**Kick-off: 10-port 10G SFP+ line card**

Operators who fill our optical transport shelf need a single-slot plug-in card. It takes ten 10 Gb/s client signals, wraps them in error-correcting frames and passes them to a partner port or the backplane. One more port takes a CXP module. We expect to build 3,000 cards a year.

**Fixed by the neighbours**
- Ports: SFF-8432 and SFF-8071 for SFP+, SFF-8642 for CXP.
- Slots repeat every 24.2 mm. The guides take a board 2 mm thick and 321 mm wide, with its underside 6 mm above the slot's lower line. Keep 3 mm at each side edge free of parts.
- The board's rear edge lies 228.5 mm behind the line of the faces. Header centres, from the card's middle: power -139 mm, 2 mm hard metric -100, -50 and +50, shielded pairs +3.7.
- At each end a metal rail has a lip 2 mm thick. Its front is about 2 mm behind the line of the faces, and its inner edge 160.8 mm from the card's middle.
- Air crosses from left to right: 6 l/s a slot at 3 m/s, up to 40 °C.
- Two feeds of -42 to -60 V.

**Targets**
- The headers need up to 350 N to mate and 300 N to part, over the last 4 mm. One technician swaps the card live, without tools, with at most 60 N from each hand.
- The shelf's door closes 70 mm in front of the faces. A client module's plug and its fibre, bent to the right at 30 mm radius, need 90 mm from the port's mouth to the door.
- At most 120 W with modules fitted; module cases at most 70 °C.
- At most 1.3 kg without modules.
- The front keeps the shelf's shield closed against the rails and the next card: EN 55032 class A.

We assemble and test boards ourselves. Outside we have the usual suppliers for machining, casting, forging, moulding, sheet metal, pressing, extrusion, powder metal, rubber, printing, finishing and catalogue parts.

## Design

**What the slot, the door and the hands demand**

Mating takes 350 N, so 175 N at each end. I design for 200 N, because the two hands won't share evenly. Parting takes 150 N at each end. With modules the card draws 104 W, which warms 6 l/s of air by 104 / (1.13 kJ/m³K × 6 l/s) = 15 K. Above the board's top there is 24.2 - 8 = 16.2 mm.

**1. One row of ports, set back and slanted**

Two rows of SFP+ cages would stand 2 × 9.55 = 19.1 mm above the board, and only 16.2 mm is free. So the ten ports stand in one row, with the CXP port at its left.

Ports flush with the face would leave 70 mm to the door, and 90 mm is needed. I sink them into a recess 36.5 mm deep, with the middle of each mouth 34 mm behind the face. A straight row in that recess would pass too. A 12° slant to the right lowers the 30 mm bend by 30 × sin 12° = 6 mm, and costs only 0.3 mm of width a port, so I slant them.

**2. A cast front**

Folded sheet would leave open seams in the top flange at the recess's corners, and each would need closing. A zinc die casting has none. Its wall is 1.6 mm and its flange 1 mm. The recess walls slope at 15° and release easily, and the core's faces have 2° of draft. At 23.4 mm high it leaves 0.8 mm to the next card.

**3. A notched board on a light carrier**

The 2 mm board has 14 layers and is notched round the recess and the levers. A flat 1 mm carrier, 4 mm below it, stiffens it and closes the card's underside. The carrier holds about 61 cm³: 0.16 kg in aluminium, 0.48 kg in steel. Steel would take the card from 1.17 to about 1.49 kg, over the limit. A polycarbonate film insulates the carrier. A window through both shows the two feed fuses.

**4. Levers that push as well as pull**

Plain handles would ask 175 N of each hand. Thumbscrews of M3 need eight turns a side for 4 mm, and tilt the headers if turned one at a time. I use two levers.

- **Closing:** the claw pulls behind the rail's lip, 7.8 mm from the pivot. With 4 mm still to go, the lever stands at about 29° and its effective arm is 8.9 mm. A thumb at 32.5 mm gives 175 × 8.9 / 32.5 = 48 N.
- **Opening:** a toe on the hub pushes on the lip's front, at most 10.1 mm from the pivot: 150 × 10.1 / 32.5 = 47 N.
- **Latch:** a 1 mm hook, about 11 mm long, bends by some 0.5 mm behind a rib in the face. The strain is 1.5 × 1 × 0.5 / 11² = 0.6%. Nylon with 50% glass breaks at about 2%, so it bears that and cast zinc doesn't: lever and hook are one nylon moulding.
- **Load path:** each lever turns on a pin in a sintered steel holder, which is screwed to board, carrier and face.

**5. Taking heat from a module that slides**

An SFP+ module gives off 1.5 W. Under a closed cage roof, 0.4 mm of air over 14 × 48.8 mm is about 22 K/W, or 33 K if all the heat went that way. From 40 °C air only 30 K is allowed. So each roof has a window, and a sprung bronze shoe rides on the module. Contact over 8 × 26 mm takes 1.2 K/W at an assumed 4,000 W/m²K. A 2 mm pad squeezed to 1.4 mm takes 1.8 K/W at 4 W/mK. Together that is 3 K/W, or 4.5 K, into an aluminium plate above.

The plate over the left four ports is smooth. The one over the right six carries more heat in air already warmed, so it has studs.

The CXP module gets a sink of its own, which rides on its snout under two spring clips.

**6. Framers and power**

Three framer chips of 15 W each sit under finned sinks 52.5 mm square, with fins along the air. An isolated quarter-brick takes 36 to 75 V and gives 12 V at up to 12 A. The card needs at most 104 / 12 = 8.7 A.

**7. Closing the shield**

- Spring fingers 1.5 mm high stand on the top flange. A neighbour with a flat underside squeezes them to 0.8 mm. The carrier of a second card like this one lies 1 mm higher, 1.8 mm above the flange, and alone would miss them by 0.3 mm. So a bare aluminium strip 1 mm thick lies under the carrier's front, all along the fingers: 1.8 - 1 = 0.8 mm. Six flush screws clamp it, and it has holes for the levers' pivots.
- Conductive rubber tabs behind the ears meet the rails.
- A foam gasket grips both groups of cages by 0.5 mm.
- A sheet-metal shroud, a second gasket, a flap and four fingers close the CXP port.

**How each family is made at 3,000 a year**

- **Board:** laminated, drilled and plated outside; we place and solder its parts.
- **Faceplate, CXP cage:** zinc die castings. The face is drilled and painted, the cage nickel-plated.
- **Levers, light pipes:** injection-moulded. The levers' crowned faces give draft.
- **Lever holders:** one section pressed from powder, sintered, then drilled and tapped.
- **SFP+ cages, heat shoes, single fingers:** 30,000, 30,000 and 18,000 a year, enough for press tools.
- **Finger strips, CXP clips, CXP shroud:** laser-cut flat, then formed on slides. The shroud's seam is welded.
- **Carrier, carrier strip, port gasket:** laser-cut. The strip is then countersunk.
- **Sinks and plates:** sawn from extrusions, then milled or drilled where needed.
- **Film, pads, slope gasket, label:** die-cut. **End tabs:** pressed rubber. **Push-pin springs:** coiled.

**Bought**

Chips, brick, choke, coils, all connectors, standoffs, spacers, screws, washers, pivot pins and push pins.

**Order of assembly**

1. Solder the chips, SFP+ connectors and brick. Press in the backplane sockets, CXP connector and SFP+ cages.
2. Solder the CXP cage, slide its shroud on and solder that.
3. Fit the label, small sink and lever holders, then the framer pads, sinks, springs and push pins.
4. Fit the CXP sink and its clips.
5. Clinch the standoffs into the carrier, stick on the film, and screw board and carrier together.
6. Fit spacers, heat shoes, port pads and both plates.
7. Dress the faceplate with light pipes, tabs, gaskets and fingers. Slide it on along the ports' slant, lay the strip under the carrier and screw both down.
8. Set in the levers and wave washers, and screw in the pivots from below.

**Check against the brief**

| Target | Verdict |
|---|---|
| SFP+ ports | Met on size: 14 × 8.95 mm inside. The shoe hangs 0.7 mm into an empty cage, but can rise level with its roof. Module pull-out is estimated at 12.3 N of 12.5 N allowed: to be tested, with softer leaves on the shoe if it's over |
| CXP port | To be checked against SFF-8642 before the die is cut |
| 24.2 mm slot | Met: the face is 23.4 mm high, and the CXP sink rises to 23.65 mm at most with a module in. Only the fingers go higher, by design |
| Guides, header places | Met: board 321 × 2 mm, 6 mm up, headers at the given centres. The nearest part on the board is 3.9 mm from a side edge, and 3 mm is asked |
| 60 N a hand | 48 N in, 47 N out before friction and the hook: to be tested. At an uneven 200 N, closing takes 200 × 8.9 / 32.5 = 55 N, which leaves 5 N for both. Friction must be worked out, and the lever lengthened if it needs more |
| 350 N to mate | To be tested: at 200 N a claw I estimate 108 MPa in the lever. Nylon with 30% glass bears 110, too close for a part that could snap under a thumb and cut it. With 50% it bears about 140, or 1.3 times the estimate: sample levers must prove it |
| Live swap, no tools | No tools: met. Live insertion: to be tested |
| 90 mm for fibres | Met: 102 mm at the nearest corner of a mouth |
| 120 W | Estimated 104 W: the main chips, brick and SFP+ modules make 75 W. The other 29 W, for the CXP module and small parts, must be itemised |
| Module cases 70 °C | Estimated 65 to 70 °C: to be tested. The upper end leaves nothing in hand, so more stud area must be worked out |
| 1.3 kg | Met: 1.17 kg |
| -42 to -60 V | Brick's range met; the input circuit is to be tested |
| EN 55032 class A | Between two cards of this kind the strip under the carrier squeezes the fingers to 1.8 - 1 = 0.8 mm, as a flat neighbour does. Class A is to be tested: paint must leave the contact faces bare, and slits of 0.27 mm remain between neighbouring cages |

Other weak spots:
- The last framer in the air stream is estimated near 100 °C of its 105 °C. Unless measurement shows more margin, its fins must grow from 7 to 9 mm, for which there is room.
- The feeds rely on fuses and the brick's own limits, with no electronic breaker. How the two feeds join, and what limits the inrush when a card goes in live, isn't shown and must be settled before release.
- The 10 Gb/s lanes are unproven, and the memory lines aren't matched in length: the lanes must be simulated and the lines matched before boards are ordered.
- Toe and claw must be checked against the rail's drawing before the lever's mould is cut.

design.py (build123d, millimetres) builds the pieces and their assembly, and ends with product, the parts list, where each made piece names the folder of its shop programs. Its other words: bodies: what moves as one, the first standing still; joins: how the copies of a body hold; joints: a tree, each at 0 in the pose drawn; holds_by: the pair that keeps a setting, or hand, or load; stops: copies that meet at the end of a range; followers: pushed along until they touch; order: each copy with the way it comes from, and how far; show: about six seconds of the product at work; stands: false if it is held, hung or bolted down; mounted: what a wall, door or bench holds; part_of: the larger machine; limbs: a latch, tab or flap that bends as part of its piece; yearly: how many are made in a year; spec: the ratings, loads, sizes and flows of such a product; turn: leaves its place by turning; tools: tool points with their payload. Part 1 of 2:

FILE: design.py
"""Ten-port 10 Gb/s SFP+ line card for an optical transport shelf."""
from math import cos, hypot, radians, sin, tan

from build123d import *


# Board and carrier; x = 0 is the middle of the card, y = 0 its face
BOARD_W, BOARD_BACK, BOARD_T, BOARD_Z = 321, 228.5, 2, 6
BOARD_TOP = BOARD_Z + BOARD_T
BOARD_FRONT, BOARD_RECESS = 2.3, 10.5  # its edge behind the face and behind the recess's floor
CARRIER_W, CARRIER_BACK, CARRIER_T, FILM_T = 309, 224, 1, 0.25
TOOLING = [(x, y) for x in (-154.5, 154.5) for y in (13.5, 213.5)]
M3_SCREWS = [(-145.2, 108), (-54, 136), (68.3, 136)]
M2_SCREWS = [(-147.3, 212.7), (-19.5, 218), (148.4, 218)]
FUSES, FUSE_WINDOW = [(-136.5, 210.5), (-128, 210.5)], (9, 8)  # under the board, over a window in carrier and film
CLINCH_D, LABEL_AT, LABEL = 4.2, (-130, 14.5), (27, 7.5, 0.1)

# Faceplate; its wall reaches from FACE_FRONT to FACE_T behind the line of the face, and its flange is FACE_T thick
FACE_W, FACE_H, FACE_FRONT, FACE_T, EAR_X = 313, 23.4, -0.6, 1, 165
FACE_R, MOUTH_R, FLOOR_R = 1.2, 3, 1
RECESS_X, RECESS_W, RECESS_D, SLOPE = 11.5, 188, 36.5, 15
FLANGE, SLOPE_FLANGE, CORE_DRAFT = 11, 12, 2
CORE_PULL = (0, cos(radians(CORE_DRAFT)), -sin(radians(CORE_DRAFT)))  # the die's core draws back and a little down, so that undersides stay level
LUGS, LUG = [(x, 43) for x in (-43.7, 4.5, 53, 98.6)], (6.6, 4.2, 9)  # they lie on the carrier: width, height, reach
FACE_CSK, FACE_HOLE = 4.7, 3.4  # for undercut heads
FOAM_T, FOAM_GRIP = 1.5, 0.5  # the cages squeeze the port gasket by this all round
SLOPE_GASKET, TAB = (22, 4, FOAM_T), (7.6, 1.4, 2.6)  # an end tab's length, crest and width; the shelf's rail squeezes it by a quarter
PIPE_D, PIPE_Z, COLLAR_D, LED_Z, PIPE_RISE = 2.4, 4.7, 4, BOARD_Z - 0.3, 0.85  # a port's pipe rises to its LED

FINGER_T, FINGER_R, FINGER_PITCH, FINGER_GAP, FINGER_H, FINGER_HOOK = 0.05, 0.2, 4.75, 0.5, 1.5, 1.5
LAND, WIDE_LAND, FINGER_SLOT, NARROW_W, WIDE_W = 6.2, 8.5, 1.7, 4.25, 6
STRIPS = [(11, -128.8, FLANGE), (39, RECESS_X, RECESS_D + FLANGE), (5, 141.3, FLANGE)]  # fingers, middle, rear edge of their land
NARROW_AT = [(RECESS_X + s * x, y) for s in (-1, 1) for x, y in ((108.7, FLANGE), (98.5, 42))]
WIDE_AT = [(RECESS_X + s * 104, 27) for s in (-1, 1)]

# Levers; their x counts from the pivot
HOLDER_D, HOLDER_END, SPINE_X, LUG_X, PIN_L = 9.8, -35.5, (-14.3, -9.8), 4, 16
PIVOT_X, PIVOT_Y, PIVOT_D, LEVER_SWING = 153, FACE_T + HOLDER_D / 2, 3, 65
LEVER_ROWS = [(5.2, -0.8, -2.6, 6.3), (1, -0.8, -3.7, 6.4), (-3.5, -0.9, -4.9, 6.5), (-8, -1.8, -6, 6.7), (-13, -3.4, -7, 6.9), (-18, -5.1, -7.7, 6.9),
              (-23, -6.6, -8.8, 6.8), (-28, -8.1, -10.2, 6.5), (-32, -9.1, -11.3, 5.6), (-34.6, -9.6, -11.7, 3.9), (-36, -10, -11.5, 1.5)]  # x, back, front, half width
NOTCH_X, NOTCH_W, HUB_W, PRONG_W, DRAFT = -5, 14, 4.2, 3, 1
CLAW_Y = 3.9  # it closes behind the shelf rail's lip, 2 thick and 7.8 out from the pivot
TOE_X, TOE_Y = 8, -0.2  # between the ear's prongs; it pushes on the front of that lip
FORK = (FACE_H - HUB_W) / 2, (FACE_H + HUB_W) / 2 + 0.6  # its inner faces, with room for a wave washer
KNUCKLE, POST_X, HOOK_ROOT, HOOK_T = (-19.5, -4), -27.7, (-23.6, -6.4), 1
KEEPER_Y, BARB, HOOK_SWING = 4.6, 0.65, 4.5  # the hook snaps behind a rib inside the faceplate
HOLDER_TOP, HOLDER_UNDER, HOLDER_FRONT = (-19, -32), -7.5, (-4.5, 4.5)  # its screws: x through board and carrier, z through the face
HOLDER_SCREWS, FOOT_SCREWS = ([(s * (PIVOT_X + x), PIVOT_Y) for s in (-1, 1) for x in xs] for xs in (HOLDER_TOP, [HOLDER_UNDER]))
FACE_SCREWS = [(s * (PIVOT_X + sum(SPINE_X) / 2), FACE_FRONT, FACE_H / 2 + z) for s in (-1, 1) for z in HOLDER_FRONT]
CARRIER_SCREWS, PIVOTS = LUGS + FOOT_SCREWS, [(s * PIVOT_X, PIVOT_Y) for s in (1, -1)]

# Ports: SFP+ to SFF-8432, CXP to SFF-8642
SLANT, PORT_PITCH, MOUTH_Y = 12, 15.2, 34
PORT_GROUPS = [(-46.8, 4), (19.5, 6)]  # first mouth, number of ports
PORTS = [x + i * PORT_PITCH for x, n in PORT_GROUPS for i in range(n)]
SFP_W, SFP_H, SFP_L, CAGE_T, SOCKET_Y = 14, 8.95, 48.8, 0.3, 38.4
SOCKET_SLOT, SLOT_Z = (9.4, 6, 1.3), 2.75  # SFF-8071: width, depth and height of the card slot, and its underside over the board
SFP_TOP, SFP_GAP = SFP_H + 2 * CAGE_T, 0.5  # the port gasket closes the gap round the cages
LEG_HOLE, LEG_L = 1.5, 2.5
SFP_LEGS = [(s * (SFP_W + CAGE_T) / 2, y + 11.5 * i) for s, y in ((-1, 20), (1, 22.5)) for i in range(3)]
SFP_PEGS, SFP_PEG_HOLE = [(x, SOCKET_Y + 4.6) for x in (-4.8, 4.8)], 1.55
CXP_X, CXP_W, CXP_H, CXP_T, CXP_FROM, CXP_TO = -78.3, 21.6, 10.2, 1.5, 29.5, 93
CXP_SNOUT, CXP_CARDS = 28.5, (2.6, 7.1)  # length of the module's snout; height of its two cards over the board
CXP_ROOF, CXP_TOP, CXP_LEG_HOLE, CXP_SOCKET_Y = CAGE_T + CXP_H, CAGE_T + CXP_H + 1, 2.1, CXP_FROM + CXP_SNOUT - 6
CXP_LEGS = [(s * 11.6, y) for s in (-1, 1) for y in (38, 59, 88)]
CXP_TAILS, CXP_TAIL_D = [(1.6 * (i - 5.5), CXP_SOCKET_Y + 9 + 1.8 * j) for j in range(7) for i in range(12)], 0.4
SHROUD_W, SHROUD_H, SHROUD_DROP, SHROUD_BACK = 28, 14.2, 0.8, 34.2  # it takes a module's body of 24.05 x 14, and lies in a bay of the board
SHROUD_FEET, SHROUD_FOOT = [(-1, -11), (-1, 31.1), (1, 13), (1, 25)], (3, 2.4)  # side and place; reach and width
CXP_SILL, CXP_LINTEL = BOARD_TOP - SHROUD_DROP + CAGE_T, BOARD_TOP + SHROUD_H - CAGE_T  # edges of the faceplate's opening, which runs round the corner
CXP_JAMB, CXP_OPENS = CXP_X + SHROUD_W / 2, 17.2
CLIP_T, CLIP_Z, HOOK_Z = 0.25, 13.8, 2
SHORT_CLIP, LONG_CLIP = (38.3, 57.2, 1.5, (8.2, 9.7)), (61, CXP_TO, 4.5, (9.1, 10.2))  # from, to, width of the rear bar, edges of the leaves
STATUS_LAMPS = [(x, 0, LED_Z) for x in (-111, -105, -99)]
PORT_LAMPS = [(x - 4.5, RECESS_D, PIPE_Z) for x in PORTS] + [(-61, RECESS_D, z) for z in (PIPE_Z, 9.2)]

# Heat sinks
PAD_T, FRAMER, FRAMER_H = 0.5, 35, 3.5
FRAMER_PAD, PORT_PAD = (FRAMER - 2, FRAMER - 2, PAD_T), (8, 24, 2)  # a port's pad is squeezed by 0.3, with a module in by 0.6
SHOE, SHOE_Y, SHOE_Z = (PORT_PAD[0], 26, 0.25), 29, 8.55  # sole of a port's riding sink, and its place in the cage; a module lifts it by 0.3
SHOE_RAMP, SHOE_LEAF, SHOE_EAR, SHOE_PLAY = (3.4, 0.9), (5.5, 7.1, 12.5), 4, 0.2  # run and rise of a ramp; edges and reach of a leaf
FRAMERS = [(-30.3 + 60.6 * i, 179.3) for i in range(3)]
SINK, SINK_R, SINK_BASE, SINK_FINS = 52.5, 1.5, 2, (16, 3.2, 1, 7)  # fins: number, pitch, thickness, height
SINK_HOLE_D, SINK_HOLE_X, SINK_HOLE_Y, SINK_CORNER = 3.5, 23, 21, (19.1, 15.3)
SINK_Z = BOARD_TOP + FRAMER_H + PAD_T
PUSH_PINS = [(x + s * SINK_HOLE_X, y + s * SINK_HOLE_Y) for x, y in FRAMERS for s in (-1, 1)]
PUSH_HOLE_D, PUSH_SPRING = 2.8, (4.6, 0.5, 7)
BRIDGE_AT, BRIDGE, BRIDGE_H = (138.3, 166.4), 21, 2.2
SMALL_SINK, SMALL_FINS = 22.6, (10, 2.4, 1, 9.8)
WASHER_T, SPACER_H, PLATE_T, PLATE_FRONT, LIP_Y, LIP_STEP = 0.5, 10, 2.5, 44.5, 50, 0.6
CSK_D, CSK_HOLE, LIP_HOLE = 6.3, 3.4, 3  # ISO 15065 for M3
PLATE_Z = BOARD_TOP + WASHER_T + SPACER_H
RIB_T, RIB_H = 1.2, FACE_H - FACE_T - PLATE_Z  # on each plate's lip; the faceplate's flange holds it down
SMOOTH_PLATE, CROSSCUT_PLATE = (-61, 5.2, 126), (6.6, 112.8, 93.3)  # left and right front corner, rear edge
CROSSCUT_END, STUD_PITCH, STUD, STUD_FIRST, STUD_GRID = 109.5, 3.8, (1.8, 2.3, 2.4), (-3.1, 53.3), (31, 11)
SMOOTH_SCREWS, SMOOTH_HOLES = [(-42.3, 98.3), (-65.1, 88), (-9, 88.8)], [(-46, 47.5), (-9.6, 47.5)]
CROSSCUT_SCREWS, CROSSCUT_HOLES = [(2.1, 88), (95.2, 88), (105.5, 58.2)], [(14.6, 47.5), (56.7, 47.5), (101.3, 47.5)]
SPACERS = SMOOTH_SCREWS + CROSSCUT_SCREWS
RIDER_W, RIDER_BOSS, RIDER_Z, LEDGE_Z, RIDER_TOP, RIDER_GAP, RIDER_LEAD = 23.3, 14, 9.85, 12.8, 15, 1.5, 0.8
RIDER, RIDER_FLAT = (38.5, 116.5), (17.6, 62.7, 88.1, 14.1)  # from, to; its flat: width, from, to, top
RIDER_PINS = [(6, 1.3, 47.7), (8, 1.6, 104.85)]  # pins a side, their size, middle of the field
RIDER_GROOVE = (CXP_TO - CXP_T / 2, 2)  # middle and width; it keys the sink on the cage's back wall

# Bought units on the board
BRICK_AT, BRICK, BRICK_PLAY = (-137.3, 163), (36.8, 57.9, 13), 0.4
BRICK_PINS = [(x, -25.4, 1) for x in (-7.62, 0, 7.62)] + [(x, 25.4, 1.5) for x in (7.62, -7.62)]  # DOSA: +in, on, -in, -out, +out
BRICK_INSERTS, INSERT_AF, INSERT_H = [(x, y) for x in (-13.1, 13.1) for y in (-23.6, 23.6)], 4.8, 4
CHOKE_AT, CHOKE_PINS = (-143, 122.5), [(x, y) for x in (-8, 8) for y in (-6.75, 6.75)]
CHOKE_BASE, CHOKE_RING, CHOKE_WIRE = 1.5, (5.3, 2.2), 1
COILS, COIL = [(-151.5, 95.5), (-139, 95.5)], (10.2, 4)
PROCESSOR_AT, PROCESSOR, LOGIC_AT, LOGIC = (130.5, 81), (27, 2.3), (137, 122.5), (23, 2.3)
POWER_SOCKET, CREAM_SOCKET = (-139, 28, 2, 5, True), (-100, 50, 2, 5, False)  # middle, length, pitch, rows, guide lug
GREY_SOCKETS, PAIR_SOCKET = [(x, 50, 2, 5, True) for x in (-50, 50)], (3.7, 37.6, 3.76, 7, False)
TAIL_D, TAIL_EDGE = 0.6, 1.5  # IEC 61076-4-101: plated holes, and the first row's way from the board's edge

UP = (Align.CENTER, Align.CENTER, Align.MIN)
SFP_AT = [Location((x, MOUTH_Y, BOARD_TOP), (0, 0, SLANT)) for x in PORTS]
CXP_AT = Location((CXP_X, RECESS_D, BOARD_TOP), (0, 0, SLANT))
ENDS = [Location((PIVOT_X, 0, FACE_H / 2)), Location((-PIVOT_X, 0, FACE_H / 2), (0, 180, 0))]


def slope(side, y, behind=0):
    """The point at y on the recess's left (-1) or right (1) wall, or some way behind it."""
    return RECESS_X + side * (RECESS_W / 2 + (RECESS_D - y) * tan(radians(SLOPE)) + behind), y


def slanted(x, y, to_y):
    """The point that lies at to_y, along the ports' slant from x, y."""
    return x - (to_y - y) * tan(radians(SLANT)), to_y


def on_card(place, points):
    return [tuple((place * Pos(*p)).position)[:2] for p in points]


def slope_frame(side):
    """On a sloping wall, from the recess's corner: x into the card, y up, and z times side toward the mouth."""
    c, s = cos(radians(SLOPE)), sin(radians(SLOPE))
    return Plane((*slope(side, RECESS_D), 0), (side * c, s, 0), (s, -side * c, 0))


def under_flange(x, y):
    """The place along the CXP port, x off its axis, that lies at the card's y."""
    return (y - RECESS_D - x * sin(radians(SLANT))) / cos(radians(SLANT))


def group_span(first, count, play, y):
    """Where a group of SFP+ cages, with some play on each side, crosses y."""
    half = (SFP_W / 2 + CAGE_T + play) / cos(radians(SLANT))
    return [slanted(x, MOUTH_Y, y)[0] for x in (first - half, first + (count - 1) * PORT_PITCH + half)]


def columns(length, pitch, lug):
    return [x for x in (pitch * (i + 0.5) - length / 2 for i in range(round(length / pitch))) if not lug or abs(x) > 3]


def tails(length, pitch, rows, lug):
    """The press-fit tails of a backplane socket, about the board's rear edge."""
    return [(x, -TAIL_EDGE - 2 * row) for x in columns(length, pitch, lug) for row in range(rows)]


def end_columns(places):
    """The tails that are drawn; the board's artwork has the holes of all."""
    return [p for p in places if abs(p[0]) > max(places)[0] - 0.1]


def block(x, y, z):
    """A box between two values of x, of y and of z."""
    with BuildPart() as box, Locations((min(x), min(y), min(z))):
        Box(abs(x[1] - x[0]), abs(y[1] - y[0]), abs(z[1] - z[0]), align=Align.MIN)
    return box.part


def folded(plane, path, t, r, start, end):
    """Sheet of thickness t, folded with inside radii r along its middle line, from start to end off the plane."""
    radii = r if isinstance(r, list) else [r] * (len(path) - 2)
    with BuildPart() as sheet:
        with BuildSketch(plane.offset(start)):
            with BuildLine():
                FilletPolyline(path, radius=[inside + t / 2 for inside in radii])
            trace(line_width=t)
        extrude(amount=end - start, dir=plane.z_dir)
    return sheet.part


def outline(*corners):
    """A face from corners (x, y), or (x, y, radius) where they are rounded."""
    with BuildSketch() as face:
        with BuildLine():
            FilletPolyline([c[:2] for c in corners], radius=[c[2] if len(c) == 3 else 0 for c in corners], close=True)
        make_face()
    return face.face()


def both_sides(corners):
    """Corners on the right, and back along their mirror images."""
    return corners + [(-x, *rest) for x, *rest in corners[::-1]]


def drafted(face, height, angle=DRAFT):
    """Half of a casting or moulding, from the parting plane up."""
    with BuildPart() as half:
        extrude(face, height, dir=(0, 0, 1))
        draft(half.faces() - half.faces().filter_by(Plane.XY), Plane.XY, angle)
    return half.part


def notched(width, back, front, floor, notch, corner, bay=None):
    """The outline of board and carrier: notched for the recess and for the levers; bay replaces the recess's left corner."""
    def half(s):
        hub = s * (PIVOT_X + notch)
        return [(*slope(s, RECESS_D + floor, front + 0.1), 2.8), (*slope(s, front, front + 0.1), 1.5), (hub, front, 1), (hub, FLANGE, 0.5),
                (s * width / 2, FLANGE, 1), (s * width / 2, back, corner)]
    return outline(*half(1), *half(-1)[:0:-1], *(bay or half(-1)[:1]))


def board_holes():
    """Holes that take a fastener, peg, leg or tail, by their diameter."""
    sockets = [POWER_SOCKET, CREAM_SOCKET, *GREY_SOCKETS, PAIR_SOCKET]
    return {3.2: M3_SCREWS + HOLDER_SCREWS + SPACERS + TOOLING, 2.2: M2_SCREWS, PUSH_HOLE_D: PUSH_PINS,
            LEG_HOLE: [p for at in SFP_AT for p in on_card(at, SFP_LEGS)], SFP_PEG_HOLE: [p for at in SFP_AT for p in on_card(at, SFP_PEGS)],
            CXP_LEG_HOLE: on_card(CXP_AT, CXP_LEGS), CXP_TAIL_D: on_card(CXP_AT, end_columns(CXP_TAILS)),
            TAIL_D: [(x + u, BOARD_BACK + v) for x, *grid in sockets for u, v in end_columns(tails(*grid))],
            **{d + BRICK_PLAY: on_card(Pos(BRICK_AT), [p[:2] for p in BRICK_PINS if p[2] == d]) for *_, d in BRICK_PINS}}


def board_outline():
    x, end = SHROUD_W / 2 + 0.3, CXP_FROM + 3.7  # the bay for the CXP shroud
    bay = on_card(CXP_AT, [(-x, -13.6), (-x, end), (x, end), (x, under_flange(x, RECESS_D + BOARD_RECESS))])
    return notched(BOARD_W, BOARD_BACK, BOARD_FRONT, BOARD_RECESS, SPINE_X[0] - 0.5, 6, [(*p, 1) for p in bay])


def fuse_window():
    with BuildSketch() as window, Locations(((FUSES[0][0] + FUSES[1][0]) / 2, FUSES[0][1])):
        RectangleRounded(FUSES[1][0] - FUSES[0][0] + FUSE_WINDOW[0], FUSE_WINDOW[1], 1.5)
    return window.sketch


def make_board():
    with BuildPart() as board:
        with BuildSketch():
            add(board_outline())
            for d, places in board_holes().items():
                with Locations(places):
                    Circle(d / 2, mode=Mode.SUBTRACT)
        extrude(amount=BOARD_T)
    return board.part


def make_carrier():
    with BuildPart() as carrier:
        with BuildSketch():
            add(notched(CARRIER_W, CARRIER_BACK, FACE_T + 0.2, FACE_T + 0.2, -3, 3))
            for d, places in (CLINCH_D, M3_SCREWS + M2_SCREWS + SPACERS), (FACE_HOLE, HOLDER_SCREWS + CARRIER_SCREWS):  # the holders' screws end in theirs
                with Locations(places):
                    Circle(d / 2, mode=Mode.SUBTRACT)
            add(fuse_window(), mode=Mode.SUBTRACT)
        extrude(amount=CARRIER_T)
    return carrier.part


def make_carrier_strip():
    """Fills the step under the carrier's front, so that the fingers of the card below reach it."""
    front = FACE_T + 0.2

    def half(s):
        x = s * (FACE_W - 1) / 2  # leaves a rim round the pivots' holes
        return [(*slope(s, RECESS_D + front, front + 0.1), 2.8), (*slope(s, front, front + 0.1), 1.5), (x, front, 1), (x, RECESS_D + FLANGE, 1)]
    with BuildPart() as strip:
        with BuildSketch():
            add(outline(*half(1), *half(-1)[::-1]))
            with Locations(PIVOTS):
                Circle(FACE_HOLE / 2, mode=Mode.SUBTRACT)
        extrude(amount=FACE_T)
        with Locations([Location(p, (180, 0, 0)) for p in CARRIER_SCREWS]):
            CounterSinkHole(FACE_HOLE / 2, FACE_CSK / 2, FACE_T, 90)
    return strip.part


def make_insulator():
    with BuildPart() as film:
        with BuildSketch():
            def half(s):
                x = s * CARRIER_W / 2
                return [(*slope(s, 49, SLOPE_FLANGE), 2), (*slope(s, 13, SLOPE_FLANGE), 2), (x, 13, 2), (x, CARRIER_BACK, 3)]
            add(outline(*half(1), *half(-1)[::-1]))
            with Locations(M3_SCREWS + M2_SCREWS + SPACERS):
                Circle(2.6, mode=Mode.SUBTRACT)
            add(fuse_window(), mode=Mode.SUBTRACT)
        extrude(amount=FILM_T)
    return film.part


def behind_face(depth, width=FACE_W):
    """In plan, what lies more than depth behind the line of the face."""
    side, inward = depth / cos(radians(SLOPE)), depth - FACE_FRONT

    def half(s):
        return [(*slope(s, RECESS_D + depth, side), FLOOR_R + inward), (*slope(s, depth, side), MOUTH_R - inward), (s * width / 2, depth), (s * width / 2, 80)]
    return outline(*half(1), *half(-1)[::-1])


def cored(x, z, y, depth, draft=-CORE_DRAFT):
    """What the die's core forms between two values of x and of z, from y back: an opening, or with a positive draft a lug."""
    with BuildPart() as form:
        with BuildSketch(Plane((sum(x) / 2, y, sum(z) / 2), (1, 0, 0), CORE_PULL)):
            RectangleRounded(abs(x[1] - x[0]), (z[1] - z[0]) / CORE_PULL[1], 0.5)
        extrude(amount=depth, taper=draft)
    return form.part

def face_openings():
    """The CXP port, both groups of SFP+ ports with room for their latches, and for each lever a notch and a window for its hook."""
    front, mid, hook = FACE_FRONT - 0.4, FACE_H / 2, HOOK_ROOT[0] - HOOK_T / 2
    cxp = slope(-1, CXP_OPENS, 3)[0], CXP_JAMB - (RECESS_D - CXP_OPENS) * tan(radians(CORE_DRAFT))
    openings = [cored(cxp, (CXP_SILL, CXP_LINTEL), CXP_OPENS, 23)]
    openings += [cored(group_span(*group, SFP_GAP + 0.1, RECESS_D), (BOARD_TOP - 1, BOARD_TOP + SFP_TOP + SFP_GAP), RECESS_D + front, 3) for group in PORT_GROUPS]
    for s in (-1, 1):
        openings += [cored((s * (PIVOT_X + NOTCH_X), s * (EAR_X + 2)), (mid - NOTCH_W / 2, mid + NOTCH_W / 2), front, 3),
                     cored((s * (PIVOT_X + hook), s * (PIVOT_X + hook + 3.6)), (mid - PRONG_W / 2 - 0.6, mid + PRONG_W / 2 + 0.6), front, KEEPER_Y + 2)]
    return openings

def faceplate_casting():
    top, seat, mid = FACE_H - FACE_T, FACE_T + CARRIER_T, FACE_H / 2

    def rear_edge(s):
        back, notch = RECESS_D + FLANGE, RECESS_X + s * 107.2
        return [(*slope(s, back, 10.4), 2.5), (*slope(s, 40.3, 10.4), 1), (*slope(s, 39.5, SLOPE_FLANGE), 1), (*slope(s, 25.8, SLOPE_FLANGE), 0.5), (notch, 25.8),
                (notch, 20), (*slope(s, 20, SLOPE_FLANGE), 0.5), (*slope(s, FLANGE, SLOPE_FLANGE), 1), (s * FACE_W / 2, FLANGE, 1), (s * FACE_W / 2, FACE_T + 2),
                (s * EAR_X, FACE_T + 2), (s * EAR_X, -5)]

    def front_edges(part, z):
        return [e for e in part.edges().filter_by_position(Axis.Z, z, z) if abs(e.center().X) < FACE_W / 2 - 1 and e.center().Y < 2 * RECESS_D]

    with BuildPart() as channel:
        extrude(behind_face(FACE_T, FACE_W + 2), top, dir=(0, 0, 1))
        fillet(front_edges(channel, top), 0.8)
    with BuildPart() as face:
        extrude(behind_face(FACE_FRONT), FACE_H, dir=(0, 0, 1))
        fillet(front_edges(face, 0) + front_edges(face, FACE_H), FACE_R)
        extrude(outline(*rear_edge(1), *rear_edge(-1)[::-1]), FACE_H, dir=(0, 0, 1), mode=Mode.INTERSECT)
        add(channel.part, mode=Mode.SUBTRACT)
        for s in (-1, 1):
            with BuildSketch(Plane.XZ):  # an ear, which carries the end tabs
                add(outline((s * FACE_W / 2, FACE_R), (s * EAR_X, 2, 1.5), (s * EAR_X, FACE_H - 2, 1.5), (s * FACE_W / 2, FACE_H - FACE_R)))
            extrude(amount=FACE_T, dir=(0, 1, 0))
            keeper = [s * (PIVOT_X + HOOK_ROOT[0] - x) for x in (0, 2.8)]
            add(cored(keeper, (mid - 1.8, mid + 1.8), FACE_T - 0.2, KEEPER_Y - FACE_T + 0.2, CORE_DRAFT))
        add([cored((x - LUG[0] / 2, x + LUG[0] / 2), (seat, seat + LUG[1]), RECESS_D + FACE_T - 0.2, LUG[2], CORE_DRAFT) for x, _ in LUGS])
        add(face_openings(), mode=Mode.SUBTRACT)
        with BuildSketch(Plane.XY.offset(top - 0.1)):  # slots for the fingers' hooks
            for n, x, y in STRIPS:
                with Locations((x, y - LAND - FINGER_SLOT / 2)), GridLocations(2 * FINGER_PITCH, 0, n // 2 + 1, 1):
                    RectangleRounded(FINGER_PITCH, FINGER_SLOT, 0.2)
            for places, w, land in (NARROW_AT, NARROW_W, LAND), (WIDE_AT, WIDE_W, WIDE_LAND):
                with Locations([(x, y - land / 2) for x, y in places]), GridLocations(0, land + FINGER_SLOT, 1, 2):
                    RectangleRounded(w + 0.4, FINGER_SLOT, 0.2)
        extrude(amount=2 * FACE_T, taper=-2 * CORE_DRAFT, mode=Mode.SUBTRACT)
    return face.part


def make_faceplate():
    wall = FACE_T - FACE_FRONT
    with BuildPart() as face:
        add(faceplate_casting())
        with Locations([Location((x, y + FACE_FRONT, z), (90, 0, 0)) for x, y, z in STATUS_LAMPS + PORT_LAMPS]):
            Hole(PIPE_D / 2, wall)
        with Locations([Location(p, (90, 0, 0)) for p in FACE_SCREWS]):  # behind the levers
            CounterSinkHole(FACE_HOLE / 2, FACE_CSK / 2, wall, 90)
        with Locations(LUGS):
            Cylinder(1.25, BOARD_TOP, align=UP, mode=Mode.SUBTRACT)
    return face.part


def make_end_tab():
    """A blade of conductive rubber behind each prong of the ears; it earths the card on the shelf's rail."""
    length, crest, width = TAB
    with BuildPart() as tab:
        add(drafted(outline((0, 0), (length, 0), (length, 0.3), (0.65 * length, crest - 0.2, 8), (0.2 * length, crest + 0.1, 3), (0, crest - 0.5)), width / 2, 0.5))
        mirror(about=Plane.XY)
    return tab.part


def make_port_gasket():
    """Behind the recess's floor, round both groups of cages and along the CXP shroud; its y is the card's z."""
    left, right, middle = slope(-1, RECESS_D)[0] + 0.5, slope(1, RECESS_D)[0] - 0.3, RECESS_D + FACE_T + FOAM_T / 2
    low, high, jamb = PIPE_Z - 1, FACE_H - FACE_T - 1.2, CXP_JAMB - FOAM_GRIP - 0.1
    with BuildPart() as gasket:
        with BuildSketch():
            add(outline((left, low), (right, low), (right, high), (jamb, high), (jamb, CXP_SILL), (left, CXP_SILL)))
            for group in PORT_GROUPS:
                a, b = group_span(*group, -FOAM_GRIP, middle)
                with Locations(((a + b) / 2, BOARD_TOP + SFP_TOP / 2)):
                    Rectangle(b - a, SFP_TOP - 2 * FOAM_GRIP, mode=Mode.SUBTRACT)
            for x, _, z in PORT_LAMPS:  # with room for the gate's vestige beside each collar
                with Locations((x, 0)):
                    RectangleRounded(COLLAR_D + 1.4, 2 * z + COLLAR_D + 0.2, 1, mode=Mode.SUBTRACT)
            with Locations([(x, 0) for x, _ in LUGS]):
                RectangleRounded(LUG[0] + 0.2, 2 * (FACE_T + CARRIER_T + LUG[1] + 0.1), 0.5, mode=Mode.SUBTRACT)
        extrude(amount=FOAM_T)
    return gasket.part


def finger_arch(land, start, end):
    """A finger's arch, hooked under both edges of its land, whose rear top edge is the x axis."""
    front, rear, under = -land - FINGER_R, FINGER_R, -FACE_T - FINGER_T / 2
    path = [(front + FINGER_HOOK, under), (front, under), (front, 0.25), (-land / 2, FINGER_H + 0.35), (rear, 0.25), (rear, under), (rear - FINGER_HOOK, under)]
    return folded(Plane.YZ, path, FINGER_T, [FINGER_R, FINGER_R, round(land ** 2 / 12), FINGER_R, FINGER_R], start, end)


def make_finger(width, land):
    with BuildPart() as finger:
        add(finger_arch(land, -width / 2, width / 2))
    return finger.part


def make_finger_strip(count):
    length = count * FINGER_PITCH - FINGER_GAP
    with BuildPart() as strip:
        add(finger_arch(LAND, -length / 2, length / 2))
        with BuildSketch(Plane.XY.offset(-2)):  # slits, up to the spine
            with Locations((0, -0.6)), GridLocations(FINGER_PITCH, 0, count - 1, 1):
                Rectangle(FINGER_GAP, LAND, align=(Align.CENTER, Align.MAX))
        extrude(amount=6, mode=Mode.SUBTRACT)
        with Locations(Location((0, 0.3 - LAND, 0.5), (26, 0, 0)), (0, 2 - LAND, -3)), GridLocations(2 * FINGER_PITCH, 0, count // 2, 1):
            Box(FINGER_PITCH, 3, 5, align=(Align.CENTER, Align.MAX, Align.CENTER), mode=Mode.SUBTRACT)  # every second finger ends over the flange
    return strip.part


def lever_section(x, back, front, half):
    """Across the lever: crowned on both faces, which gives the draft, and round at the edges."""
    crown, r = half * tan(radians(1.5 * DRAFT)), min(0.36 * (back - front), 1.1)
    side = [(back - crown, half, r), (front + crown, half, r)]
    return Plane.YZ.offset(x) * outline((back, 0), *side, (front, 0), *[(y, -z, r) for y, z, r in side[::-1]])


def make_lever():
    """One moulding. The toe pushes on the face of the rail's lip, the claw pulls behind it, and the hub's tail stops inside the faceplate."""
    def tail(x):
        """Where the point that lands at x on the wall's inside lies while the lever is shut."""
        c, s, y = cos(radians(LEVER_SWING)), sin(radians(LEVER_SWING)), FACE_T - PIVOT_Y
        return x * c + y * s, PIVOT_Y - x * s + y * c

    toe = [(4.6, -2.6), (TOE_X, -1.9, 0.9), (TOE_X, TOE_Y, 0.8), (4.5, 0.9, 1.5)]
    hub = outline((-4.4, -0.7, 1.5), (-9, -2.6), *toe, (4.5, CLAW_Y, 1), (11.4, CLAW_Y, 1), (11.4, 9.3, 1), (2.5, 9.3, 5), (*tail(-8.3), 0.8), (*tail(-0.1), 3))
    post = outline((POST_X - 1.5, -9.4), (POST_X + 1.5, -8.6), (POST_X + 0.55, -6.7, 3), (POST_X + 0.55, FACE_FRONT, 0.3), (POST_X - 0.55, FACE_FRONT, 0.3),
                   (POST_X - 0.55, -7.4, 3))
    back, root = HOOK_ROOT[0] + HOOK_T / 2, HOOK_ROOT[1]
    face, catch = back - HOOK_T, KEEPER_Y - 0.05  # the barb's slopes let a thumb shut the lever, and a pull on the paddle open it
    hook = outline((face - 0.6, root - 1.6), (back + 2.4, root - 0.5), (back, root + 0.9, 2), (back, catch + 2.6, 0.3), (face + 0.3, catch + 2.6, 0.3),
                   (face - BARB - 0.1, catch + 0.5, 0.15), (face, catch, 0.3), (face, root, 2))
    knuckle = outline((KNUCKLE[0] - 1.4, -6.8), (KNUCKLE[0] + 1.4, -6.1), (KNUCKLE[0] + 1.2, KNUCKLE[1] + 0.9, 1.1), (KNUCKLE[0] - 1.2, KNUCKLE[1] + 0.9, 1.1))
    with BuildPart() as lever:
        add([drafted(hub, HUB_W / 2), drafted(knuckle, HUB_W / 2), drafted(post, PRONG_W / 2), drafted(hook, PRONG_W / 2)])
        mirror(about=Plane.XY)
        loft([lever_section(*row) for row in LEVER_ROWS])
        with Locations((0, PIVOT_Y)):
            Cylinder(PIVOT_D / 2 + 0.1, FACE_H, mode=Mode.SUBTRACT)
    return lever.part


def holder_profile():
    """A fork for the lever's hub, on a foot that lies between carrier and board."""
    foot, low, (under, over), top = FACE_T + CARRIER_T, (FACE_H - PIN_L) / 2, FORK, (FACE_H + PIN_L) / 2
    corners = [(HOLDER_END, foot), (-LUG_X, foot), (-LUG_X, low), (LUG_X, low), (LUG_X, under), (SPINE_X[1], under), (SPINE_X[1], over), (LUG_X, over),
               (LUG_X, top), (SPINE_X[0], top), (SPINE_X[0], BOARD_Z), (HOLDER_END, BOARD_Z)]
    return outline(*[(x, z, 0.4) for x, z in corners])


def make_holder():  # leads the lever's force into the board, and carries the faceplate's end
    with BuildPart() as holder:
        extrude(Plane.XZ * holder_profile(), HOLDER_D / 2, both=True)
        Cylinder(PIVOT_D / 2 + 0.05, FORK[0], align=UP, mode=Mode.SUBTRACT)
        Cylinder(PIVOT_D / 2, FACE_H, align=UP, mode=Mode.SUBTRACT)  # tapped in the upper lug
        for d, places in (3, HOLDER_TOP), (2.5, [HOLDER_UNDER]):
            with Locations([(x, 0) for x in places]):
                Cylinder(d / 2, FORK[0], align=UP, mode=Mode.SUBTRACT)
        with Locations([Location((sum(SPINE_X) / 2, 0, FACE_H / 2 + z), (90, 0, 0)) for z in HOLDER_FRONT]):
            Cylinder(1.25, HOLDER_D, mode=Mode.SUBTRACT)
    return holder.part


def make_light_pipe(board_edge, rise=0):
    """Caught between the faceplate and the board's edge, where its end faces the LED."""
    with BuildPart() as pipe:
        with BuildSketch(Plane.XY.offset(FACE_FRONT)):
            RegularPolygon(PIPE_D / 2 + 0.1, 6)  # its corners are ribs that crush in the faceplate's hole
        extrude(amount=FACE_T - FACE_FRONT)
        with BuildSketch(Plane.XY.offset(FACE_T)):
            Circle(COLLAR_D / 2)
        with BuildSketch(Plane.XY.offset(board_edge - 0.3)), Locations((0, -rise)):
            Circle(COLLAR_D / 2 - 0.15 - rise)
        loft()
    return pipe.part


def legs(places, t, diagonal):
    """Legs that stand in the plane of their wall, for plated holes."""
    with BuildPart() as pins:
        w = round((diagonal ** 2 - t ** 2) ** 0.5, 2)
        for x, y in places:
            with BuildSketch(Plane.YZ.offset(x)), Locations((y, 0)):
                Polygon((-w / 2, 1), (-w / 2, -BOARD_T), (-w / 3, -LEG_L), (w / 3, -LEG_L), (w / 2, -BOARD_T), (w / 2, 1), align=None)
            extrude(amount=t / 2, both=True)
    return pins.part


def make_sfp_cage():
    t, mid, floor_end, tab = CAGE_T, CAGE_T / 2, 36, (5, 16)
    side, roof = SFP_W / 2 + mid, SFP_TOP - mid
    with BuildPart() as cage:
        add(folded(Plane.XZ, [(side, 0), (side, roof), (-side, roof), (-side, mid), (side - t, mid)], t, t, -SFP_L + t, 0))
        add(folded(Plane.YZ, [(SFP_L - 2, roof), (SFP_L + mid, roof), (SFP_L + mid, 0)], t, t, -SFP_W / 2 + 0.8, SFP_W / 2 - 0.8))
        add(block((-side - t, side - mid), (floor_end, SFP_L - t), (0, 2 * t + 0.2)), mode=Mode.SUBTRACT)  # open over the socket
        add(block((-side - t, 4 - side), (SFP_LEGS[0][1] - 1.3, floor_end), (0, 2 * t + 0.2)), mode=Mode.SUBTRACT)  # the left legs are cut out of the floor
        add(legs(SFP_LEGS, t, LEG_HOLE + 0.16))
        for x, y in SFP_LEGS:  # eyes, which close as the legs are pressed in
            with BuildSketch(Plane.YZ.offset(x)), Locations((y, -BOARD_T / 2)):
                RectangleRounded(0.7, BOARD_T, 0.3)
            extrude(amount=t, both=True, mode=Mode.SUBTRACT)
        add(block((side - mid, side + mid), (4.8, 10.2), (-0.7, 0)))  # ahead of the board a skirt closes the slot of the first tenon
        for y in (7.5, 28):  # tenons lock the floor to the right wall
            add(block((side - mid, side + mid), (y - 1.6, y + 1.6), (0, t + 0.05)), mode=Mode.SUBTRACT)
            add(block((side - 1, side + mid), (y - 1.5, y + 1.5), (0, t)))
        add(block((-tab[0] / 2 - 0.5, tab[0] / 2 + 0.5), (0, tab[1]), (0, t)), mode=Mode.SUBTRACT)
        latch = [(tab[1] + 1, mid), (1.5, mid), (0.1, -0.3)]  # level with the floor, with a lip for the module's post
        add(folded(Plane.YZ, latch, t, t, -tab[0] / 2, tab[0] / 2))
        add(block((-1.4, 1.4), (2.3, 5.3), (0, 2)), mode=Mode.SUBTRACT)
        with BuildSketch(Plane.XY.offset(SFP_TOP)), Locations((0, SHOE_Y)):  # window for the heat shoe, with notches that key its ears
            RectangleRounded(SHOE[0] + 2 * SHOE_PLAY, SHOE[1] + 2 * SHOE_RAMP[0] + 4 * SHOE_PLAY, 0.2)
            RectangleRounded(2 * SHOE_LEAF[0] + SHOE_PLAY, SHOE_EAR + 2 * SHOE_PLAY, 0.2)
        extrude(amount=-t, mode=Mode.SUBTRACT)
    return cage.part


def make_heat_shoe():
    """A port's riding heat sink: its ears lie on the cage's roof, and its leaves bear on the plate above and press its sole on the module."""
    (width, length, t), (run, rise), (inner, outer, reach) = SHOE, SHOE_RAMP, SHOE_LEAF
    sole, ear, tips = t / 2, SFP_TOP - SHOE_Z + t / 2, PLATE_Z - BOARD_TOP - SHOE_Z - t / 2
    with BuildPart() as shoe:
        add(folded(Plane.YZ, both_sides([(length / 2 + run, sole + rise), (length / 2, sole)]), t, 2 * t, -width / 2, width / 2))
        add(folded(Plane.XZ, both_sides([(outer, ear), (width / 2 + 1, ear), (width / 2 + 0.4, sole)]), t, 2 * t, -SHOE_EAR / 2, SHOE_EAR / 2))
        for s in (-1, 1):
            add(folded(Plane.YZ, both_sides([(reach, tips), (SHOE_EAR / 2 + 0.5, ear)]), t, 2 * t, *sorted((s * inner, s * outer))))
    return shoe.part


def make_cxp_cage():
    """The receptacle for the module's snout; its nose is a funnel, and closes the shroud's rear end."""
    side, nose, collar = CXP_W / 2 + CXP_T, SHROUD_W / 2 - CAGE_T - 0.05, (SHROUD_BACK - 1, SHROUD_BACK + 0.2)
    plan = [(nose, CXP_FROM, 0.3), (nose, collar[1], 0.3), (side, collar[1], 0.5), (side, CXP_TO, 1)]
    room = [(12.9, CXP_FROM - 1), (CXP_W / 2, collar[1], 3), (CXP_W / 2, CXP_TO - CXP_T, 0.5)]
    with BuildPart() as cage:
        add(Plane.XY.offset(CXP_TOP).rotated((0, 180, 0)) * drafted(outline(*both_sides(plan)), CXP_TOP))
        add(Plane.XY.offset(CXP_ROOF).rotated((0, 180, 0)) * drafted(outline(*both_sides(room)), CXP_ROOF + 1, -2 * DRAFT), mode=Mode.SUBTRACT)
        fillet([e for e in cage.edges().filter_by_position(Axis.Z, CXP_ROOF, CXP_ROOF) if e.center().Y > CXP_FROM + 0.1], 0.3)
        with BuildSketch(Plane.YZ), Locations((CXP_FROM, CXP_ROOF)):  # lead-in under the roof
            Polygon((-0.1, 0.55), (-0.1, 0), (0.9, 0), align=None)
        extrude(amount=CXP_W / 2 + 0.6, both=True, mode=Mode.SUBTRACT)
        with BuildSketch(Plane.YZ), Locations((CXP_FROM, CXP_ROOF)):  # key for the groove in the snout's top
            Polygon((1, 0), (1.6, -1), (7.5, -1), (7.6, 0), align=None)
        extrude(amount=0.5, both=True)
        with BuildSketch(Plane.XZ.offset(-collar[0])):
            add(outline(*both_sides([(nose - 0.3, CXP_TOP), (nose - 0.35, SHROUD_H - CAGE_T, 0.4)])))
        extrude(amount=collar[0] - collar[1])
        add(legs(CXP_LEGS, 0.9, CXP_LEG_HOLE - 0.35))
        with Locations([(x, CXP_FROM + 1.95, CXP_TOP) for x in (-5, 5)]):  # seats of the module's latch
            Box(3, 1.5, 2 * CXP_T, mode=Mode.SUBTRACT)
        window = RIDER[0] - 0.2, CXP_TO - CXP_T  # for the sink's boss
        add(block((-RIDER_BOSS / 2 - 0.2, RIDER_BOSS / 2 + 0.2), window, (CXP_ROOF - 0.5, CXP_TOP)), mode=Mode.SUBTRACT)
        with Locations([(0, (start + end) / 2) for start, end, *_ in (SHORT_CLIP, LONG_CLIP)]):  # notches for the clips
            Box(2 * CXP_W, 8.6, HOOK_Z, align=UP, mode=Mode.SUBTRACT)
    return cage.part

def make_cxp_shroud():
    """A closed tunnel from the faceplate to the cage; its floor runs on under the snout."""
    t, mid = CAGE_T, CAGE_T / 2
    side, roof, floor, (reach, wide) = SHROUD_W / 2 - mid, SHROUD_H - mid, mid - SHROUD_DROP, SHROUD_FOOT
    with BuildPart() as shroud:
        add(folded(Plane.XZ, [(side, -SHROUD_DROP), (side, roof), (-side, roof), (-side, floor), (side - mid - 0.1, floor)], t, t, -SHROUD_BACK, 15))
        plan = outline((-15, -12.5), (-12.5, -12.5), (-4.9, 2.5), (13, -1.3), (15, -1.3), (15, SHROUD_BACK), (-15, SHROUD_BACK))  # follows the faceplate
        extrude(plan, SHROUD_H, both=True, mode=Mode.INTERSECT)
        add(block((-15, 15), (CXP_FROM, SHROUD_BACK), (-1, 0)), mode=Mode.SUBTRACT)
        ramp = [(CXP_FROM - 1, floor), (CXP_FROM + 0.5, floor), (CXP_FROM + 3.5, mid), (CXP_FROM + CXP_SNOUT, mid)]
        add(folded(Plane.YZ, ramp, t, t, -CXP_W / 2, CXP_W / 2))
        for s, y in SHROUD_FEET:  # soldered to the board; the left ones stand at both ends of the floor
            add(block((side - mid if s > 0 else reach - side, s * 15), (y - wide / 2 - 0.4, y + wide / 2 + 0.4), (-1, 1)), mode=Mode.SUBTRACT)
            add(folded(Plane.XZ, [(s * side, 1.5), (s * side, mid), (s * (side + reach), mid)], t, t, -y - wide / 2, -y + wide / 2))
        tip, = on_card(CXP_AT.inverse(), [slope(-1, 15.4, 1.19)])  # a flap presses on the sloping wall, and fingers on the flange
        add(folded(Plane.XY, [(-side, -11.5), (-side, -13), tip], t, t, 0.6, SHROUD_H - 1.2))
        for x in (-9, -3, 3, 9):
            crest, rise = under_flange(x, RECESS_D + 2.4), FACE_H - FACE_T - BOARD_TOP - SHROUD_H
            add(block((x - 1.9, x + 1.9), (crest - 1.7, crest + 8.2), (roof - t, roof + t)), mode=Mode.SUBTRACT)
            add(folded(Plane.YZ, [(crest + 9, roof), (crest + 7.8, roof), (crest, roof + rise), (crest - 1.1, roof - 0.1)], t, t, x - 1.5, x + 1.5))
        vents = [(4.66 * (i - 2.5 + row % 2 / 2), SHROUD_BACK - 2.4 * (row + 1)) for row in range(12) for i in range(6 - row % 2)]
        with Locations([(x, y, SHROUD_H) for x, y in vents if y > under_flange(x, RECESS_D + FLANGE + 0.5)]):
            Hole(0.7, 1)
    return shroud.part

def make_cxp_clip(start, end, bar, leaf):
    t, middle = CLIP_T, (start + end) / 2
    side, top = CXP_W / 2 + CXP_T + t / 2, CLIP_Z + t / 2
    with BuildPart() as clip:
        half = [(side - 1.2, HOOK_Z - t / 2), (side + 0.9, HOOK_Z - t / 2), (side, top)]  # the wall splays, so that the hook lies flat in its slot
        add(folded(Plane.XZ, both_sides(half), t, 4 * t, -end, -start))
        for span in (start, middle - 4), (middle + 4, end):
            add(block((-CXP_W, CXP_W), span, (0, 6)), mode=Mode.SUBTRACT)
        window = [(9.9, start + 1.5), (10.7, start + 3), (10.7, end - bar - 1.5), (9.9, end - bar)]
        extrude(outline(*both_sides(window)), 2 * top, mode=Mode.SUBTRACT)
        for s in (-1, 1):
            add(block((s * 9.3, s * 11), (middle - 0.9, middle + 0.9), (CLIP_Z, CLIP_Z + t)))
            tips = LEDGE_Z + t / 2  # the leaf that presses the sink down
            add(folded(Plane.YZ, [(middle - 7.5, tips), (middle - 1.1, top), (middle + 1.1, top), (middle + 7.5, tips)], t, 4 * t, *sorted(s * x for x in leaf)))
    return clip.part


def rider_section():
    """The extrusion of the CXP sink, with a boss for the cage's window."""
    return both_sides([(RIDER_BOSS / 2, RIDER_Z), (RIDER_BOSS / 2, CXP_TOP), (RIDER_W / 2, CXP_TOP), (RIDER_W / 2, RIDER_TOP)])


def make_cxp_sink():
    """Its front end rides on the module's snout, and its flat leads the heat on to the rear pins."""
    width, start, end, top = RIDER_FLAT
    with BuildPart() as sink:
        with BuildSketch(Plane.XZ.offset(-RIDER[0])):
            Polygon(rider_section(), align=None)
        extrude(amount=RIDER[0] - RIDER[1])
        chamfer(sink.edges().group_by(Axis.Z)[0].sort_by(Axis.Y)[0], RIDER_LEAD)  # lead-in for the module
        split(bisect_by=Plane.XY.offset(LEDGE_Z), keep=Keep.BOTTOM)
        for count, size, middle in RIDER_PINS:
            with Locations((0, middle, LEDGE_Z)), GridLocations(size + RIDER_GAP, size + RIDER_GAP, count, count):
                Box(size, size, RIDER_TOP - LEDGE_Z, align=UP)
        add(block((-width / 2, width / 2), (start, end), (LEDGE_Z, top)))
        with Locations((0, RIDER_GROOVE[0], RIDER_Z)):
            Box(RIDER_W, RIDER_GROOVE[1], CXP_TOP - RIDER_Z, align=UP, mode=Mode.SUBTRACT)
    return sink.part


def fin_section(width, base, fins):
    """The section of an extruded sink."""
    count, pitch, thick, high = fins
    with BuildSketch() as section:
        Rectangle(width, base, align=(Align.CENTER, Align.MIN))
        with GridLocations(pitch, 0, count, 1):
            Rectangle(thick, base + high, align=(Align.CENTER, Align.MIN))
    return section.sketch


def make_large_sink():
    with BuildPart() as sink:
        with BuildSketch(Plane.YZ):
            add(fin_section(SINK, SINK_BASE, SINK_FINS))
        extrude(amount=SINK / 2, both=True)
        with Locations((0, 0, SINK_BASE)), GridLocations(2 * SINK_CORNER[0] + 12, 2 * SINK_CORNER[1] + 12, 2, 2):
            Box(12, 12, 12, align=UP, mode=Mode.SUBTRACT)
        fillet(sink.edges().filter_by(Axis.Z).group_by(SortBy.DISTANCE)[-1], SINK_R)
        with Locations((0, 0, SINK_BASE)), GridLocations(2 * SINK_HOLE_X, 2 * SINK_HOLE_Y, 2, 2):
            Hole(SINK_HOLE_D / 2)
    return sink.part


def make_small_sink():
    with BuildPart() as sink:
        with BuildSketch(Plane.YZ):
            add(fin_section(SMALL_SINK, SINK_BASE, SMALL_FINS))
        extrude(amount=SMALL_SINK / 2, both=True)
    return sink.part


def plate_corners(left, right, back):
    return [(left, PLATE_FRONT), (right, PLATE_FRONT), slanted(right, PLATE_FRONT, back), slanted(left, PLATE_FRONT, back)]


def lip_section():
    """The front of both plates' extrusions, from the step down to the underside; the rib's bevel leads the flange on."""
    lip, low = LIP_Y - PLATE_FRONT, PLATE_T - LIP_STEP
    return [(lip, PLATE_T), (lip, low), (RIB_T, low), (RIB_T, RIB_H), (0.6, RIB_H), (0, RIB_H - 0.6)]


def make_plate(corners, screws, holes):
    with BuildPart() as plate:
        with BuildSketch(Plane.YZ), Locations((PLATE_FRONT, 0)):
            Polygon((0, 0), (BOARD_BACK, 0), (BOARD_BACK, PLATE_T), *lip_section(), align=None)
        extrude(amount=BOARD_W / 2, both=True)
        extrude(outline(*corners), RIB_H, mode=Mode.INTERSECT)
        with Locations((0, 0, PLATE_T)):
            with Locations(screws):
                CounterSinkHole(CSK_HOLE / 2, CSK_D / 2, PLATE_T, 90)
            with Locations(holes):
                Hole(LIP_HOLE / 2)
    return plate.part


def make_smooth_plate():
    return make_plate(plate_corners(*SMOOTH_PLATE), SMOOTH_SCREWS, SMOOTH_HOLES)


def crosscut_corners():
    left, right, *rear = plate_corners(*CROSSCUT_PLATE)
    return [left, (CROSSCUT_END, PLATE_FRONT), (CROSSCUT_END, PLATE_FRONT + (right[0] - CROSSCUT_END) / tan(radians(SLANT))), *rear]


def studs():
    """Each place of the cross-cut grid, and whether a stud stands there: on the plate and clear of the screws."""
    plate = outline(*crosscut_corners())
    grid = [(STUD_FIRST[0] + i * STUD_PITCH, STUD_FIRST[1] + j * STUD_PITCH) for i in range(STUD_GRID[0]) for j in range(STUD_GRID[1])]
    return {(x, y): all(plate.is_inside((x + s * 1.2, y)) for s in (-1, 1))
            and all(hypot(max(abs(x - u) - STUD[0] / 2, 0), max(abs(y - v) - STUD[1] / 2, 0)) > CSK_D / 2 for u, v in CROSSCUT_SCREWS) for x, y in grid}


def make_crosscut_sink():
    stud = Box(*STUD, align=UP)
    with BuildPart() as sink:
        add(make_plate(crosscut_corners(), CROSSCUT_SCREWS, CROSSCUT_HOLES))
        add([Pos(x, y, PLATE_T) * stud for (x, y), stands in studs().items() if stands])
    return sink.part


def make_sheet(length, width, thickness):
    """A die-cut pad, gasket or label."""
    with BuildPart() as sheet:
        with BuildSketch():
            RectangleRounded(length, width, 0.8)
        extrude(amount=thickness)
    return sheet.part


def make_spring(outside, wire, length):
    with BuildPart() as spring:
        Cylinder(outside / 2, length, align=UP)
        Cylinder(outside / 2 - wire, length, align=UP, mode=Mode.SUBTRACT)
    return spring.part


# Bought parts
def turned(*profile):
    with BuildPart() as part:
        with BuildSketch(Plane.XZ):
            Polygon(profile, align=None)
        revolve(axis=Axis.Z)
    return part.part


def make_screw(d, length, head, high, cone=0):
    """ISO 7045 pan head, or a countersunk head that lies flush in a countersink of diameter cone."""
    r, rim, top = d / 2, head / 2, 0 if cone else high
    pan = [(r, 0), (rim, 0), (rim, 0.45 * high), (0.85 * rim, 0.8 * high), (0.57 * rim, high)]
    sunk = [(r, -high), (max(cone / 2 - high, r + 0.01), -high), (rim, rim - cone / 2), (rim, 0)]
    with BuildPart() as screw:
        add(turned((0, -length), (0.77 * r, -length), (r, 0.24 * r - length), *(sunk if cone else pan), (0, top)))
        with BuildSketch(Plane.XY.offset(top)):
            Rectangle(d, d / 4)
            Rectangle(d / 4, d)
        extrude(amount=-0.3 * d, mode=Mode.SUBTRACT)
    return screw.part


def make_pivot_pin():
    """DIN 427: a plain shank, slotted at z = 0 and threaded at its far end."""
    r = PIVOT_D / 2
    with BuildPart() as pin:
        add(turned((0, 0), (r - 0.2, 0), (r, 0.2), (r, PIN_L - 0.3), (r - 0.3, PIN_L), (0, PIN_L)))
        Box(0.5, PIVOT_D, 1, align=UP, mode=Mode.SUBTRACT)
    return pin.part


def make_standoff(d):  # self-clinching
    """Without the hexagon head that is sunk into the sheet and holds it."""
    return turned((d / 2, 0), (CLINCH_D / 2, 0), (CLINCH_D / 2, BOARD_Z - FACE_T), (d / 2, BOARD_Z - FACE_T))


def make_spacer():
    with BuildPart() as spacer:
        Cylinder(3.25, SPACER_H, align=UP)
        chamfer(spacer.edges().filter_by(GeomType.CIRCLE), 0.45)
        with BuildSketch():
            RegularPolygon(2.75, 6, major_radius=False, rotation=30)
        extrude(amount=SPACER_H, mode=Mode.INTERSECT)
        with Locations((0, 0, SPACER_H)):
            Hole(1.5, 6)
        add(turned((0, 0), (1.18, 0), (1.18, -0.75), (1.5, -0.75), (1.5, -5.7), (1.2, -6), (0, -6)))
    return spacer.part


def make_washer():
    return turned((1.6, 0), (3.5, 0), (3.5, WASHER_T), (1.6, WASHER_T))


def make_push_pin():
    head = SINK_Z + SINK_BASE + PUSH_SPRING[2] - BOARD_Z
    with BuildPart() as pin:
        add(turned((0, -3), (0.9, -3), (1.72, -0.3), (1.72, 0), (1.35, 0), (1.35, head), (2.8, head), (2.8, head + 1.7), (2.5, head + 2), (0, head + 2)))
        Box(0.8, 5, 24, mode=Mode.SUBTRACT)  # slit of the barb
        with Locations((0, 0, -2)), GridLocations(0, 4, 1, 2):
            Box(4, 2, 4, mode=Mode.SUBTRACT)  # its flats
    return pin.part


def make_chip(size, height):
    with BuildPart() as chip:
        Box(size, size, height / 2, align=UP)
        Box(size - 2, size - 2, height, align=UP)
    return chip.part


def make_plastic_chip(size, height):
    """A ball grid under a moulded cap with cut corners."""
    with BuildPart() as chip:
        Box(size, size, height / 2, align=UP)
        with BuildSketch(Plane.XY.offset(height / 2)) as cap:
            Rectangle(size - 0.6, size - 0.6)
            chamfer(cap.vertices(), 2.2)
        extrude(amount=height / 2, taper=25)
    return chip.part


def make_coil():
    """A drum core in a square shield."""
    size, height = COIL
    with BuildPart() as coil:
        with BuildSketch() as shield:
            Rectangle(size, size)
            chamfer(shield.vertices(), 1.6)
        extrude(amount=height)
        with BuildSketch(Plane.XY.offset(height)):
            Circle(4.3)
            Circle(3.7, mode=Mode.SUBTRACT)
        extrude(amount=-1.5, mode=Mode.SUBTRACT)
    return coil.part
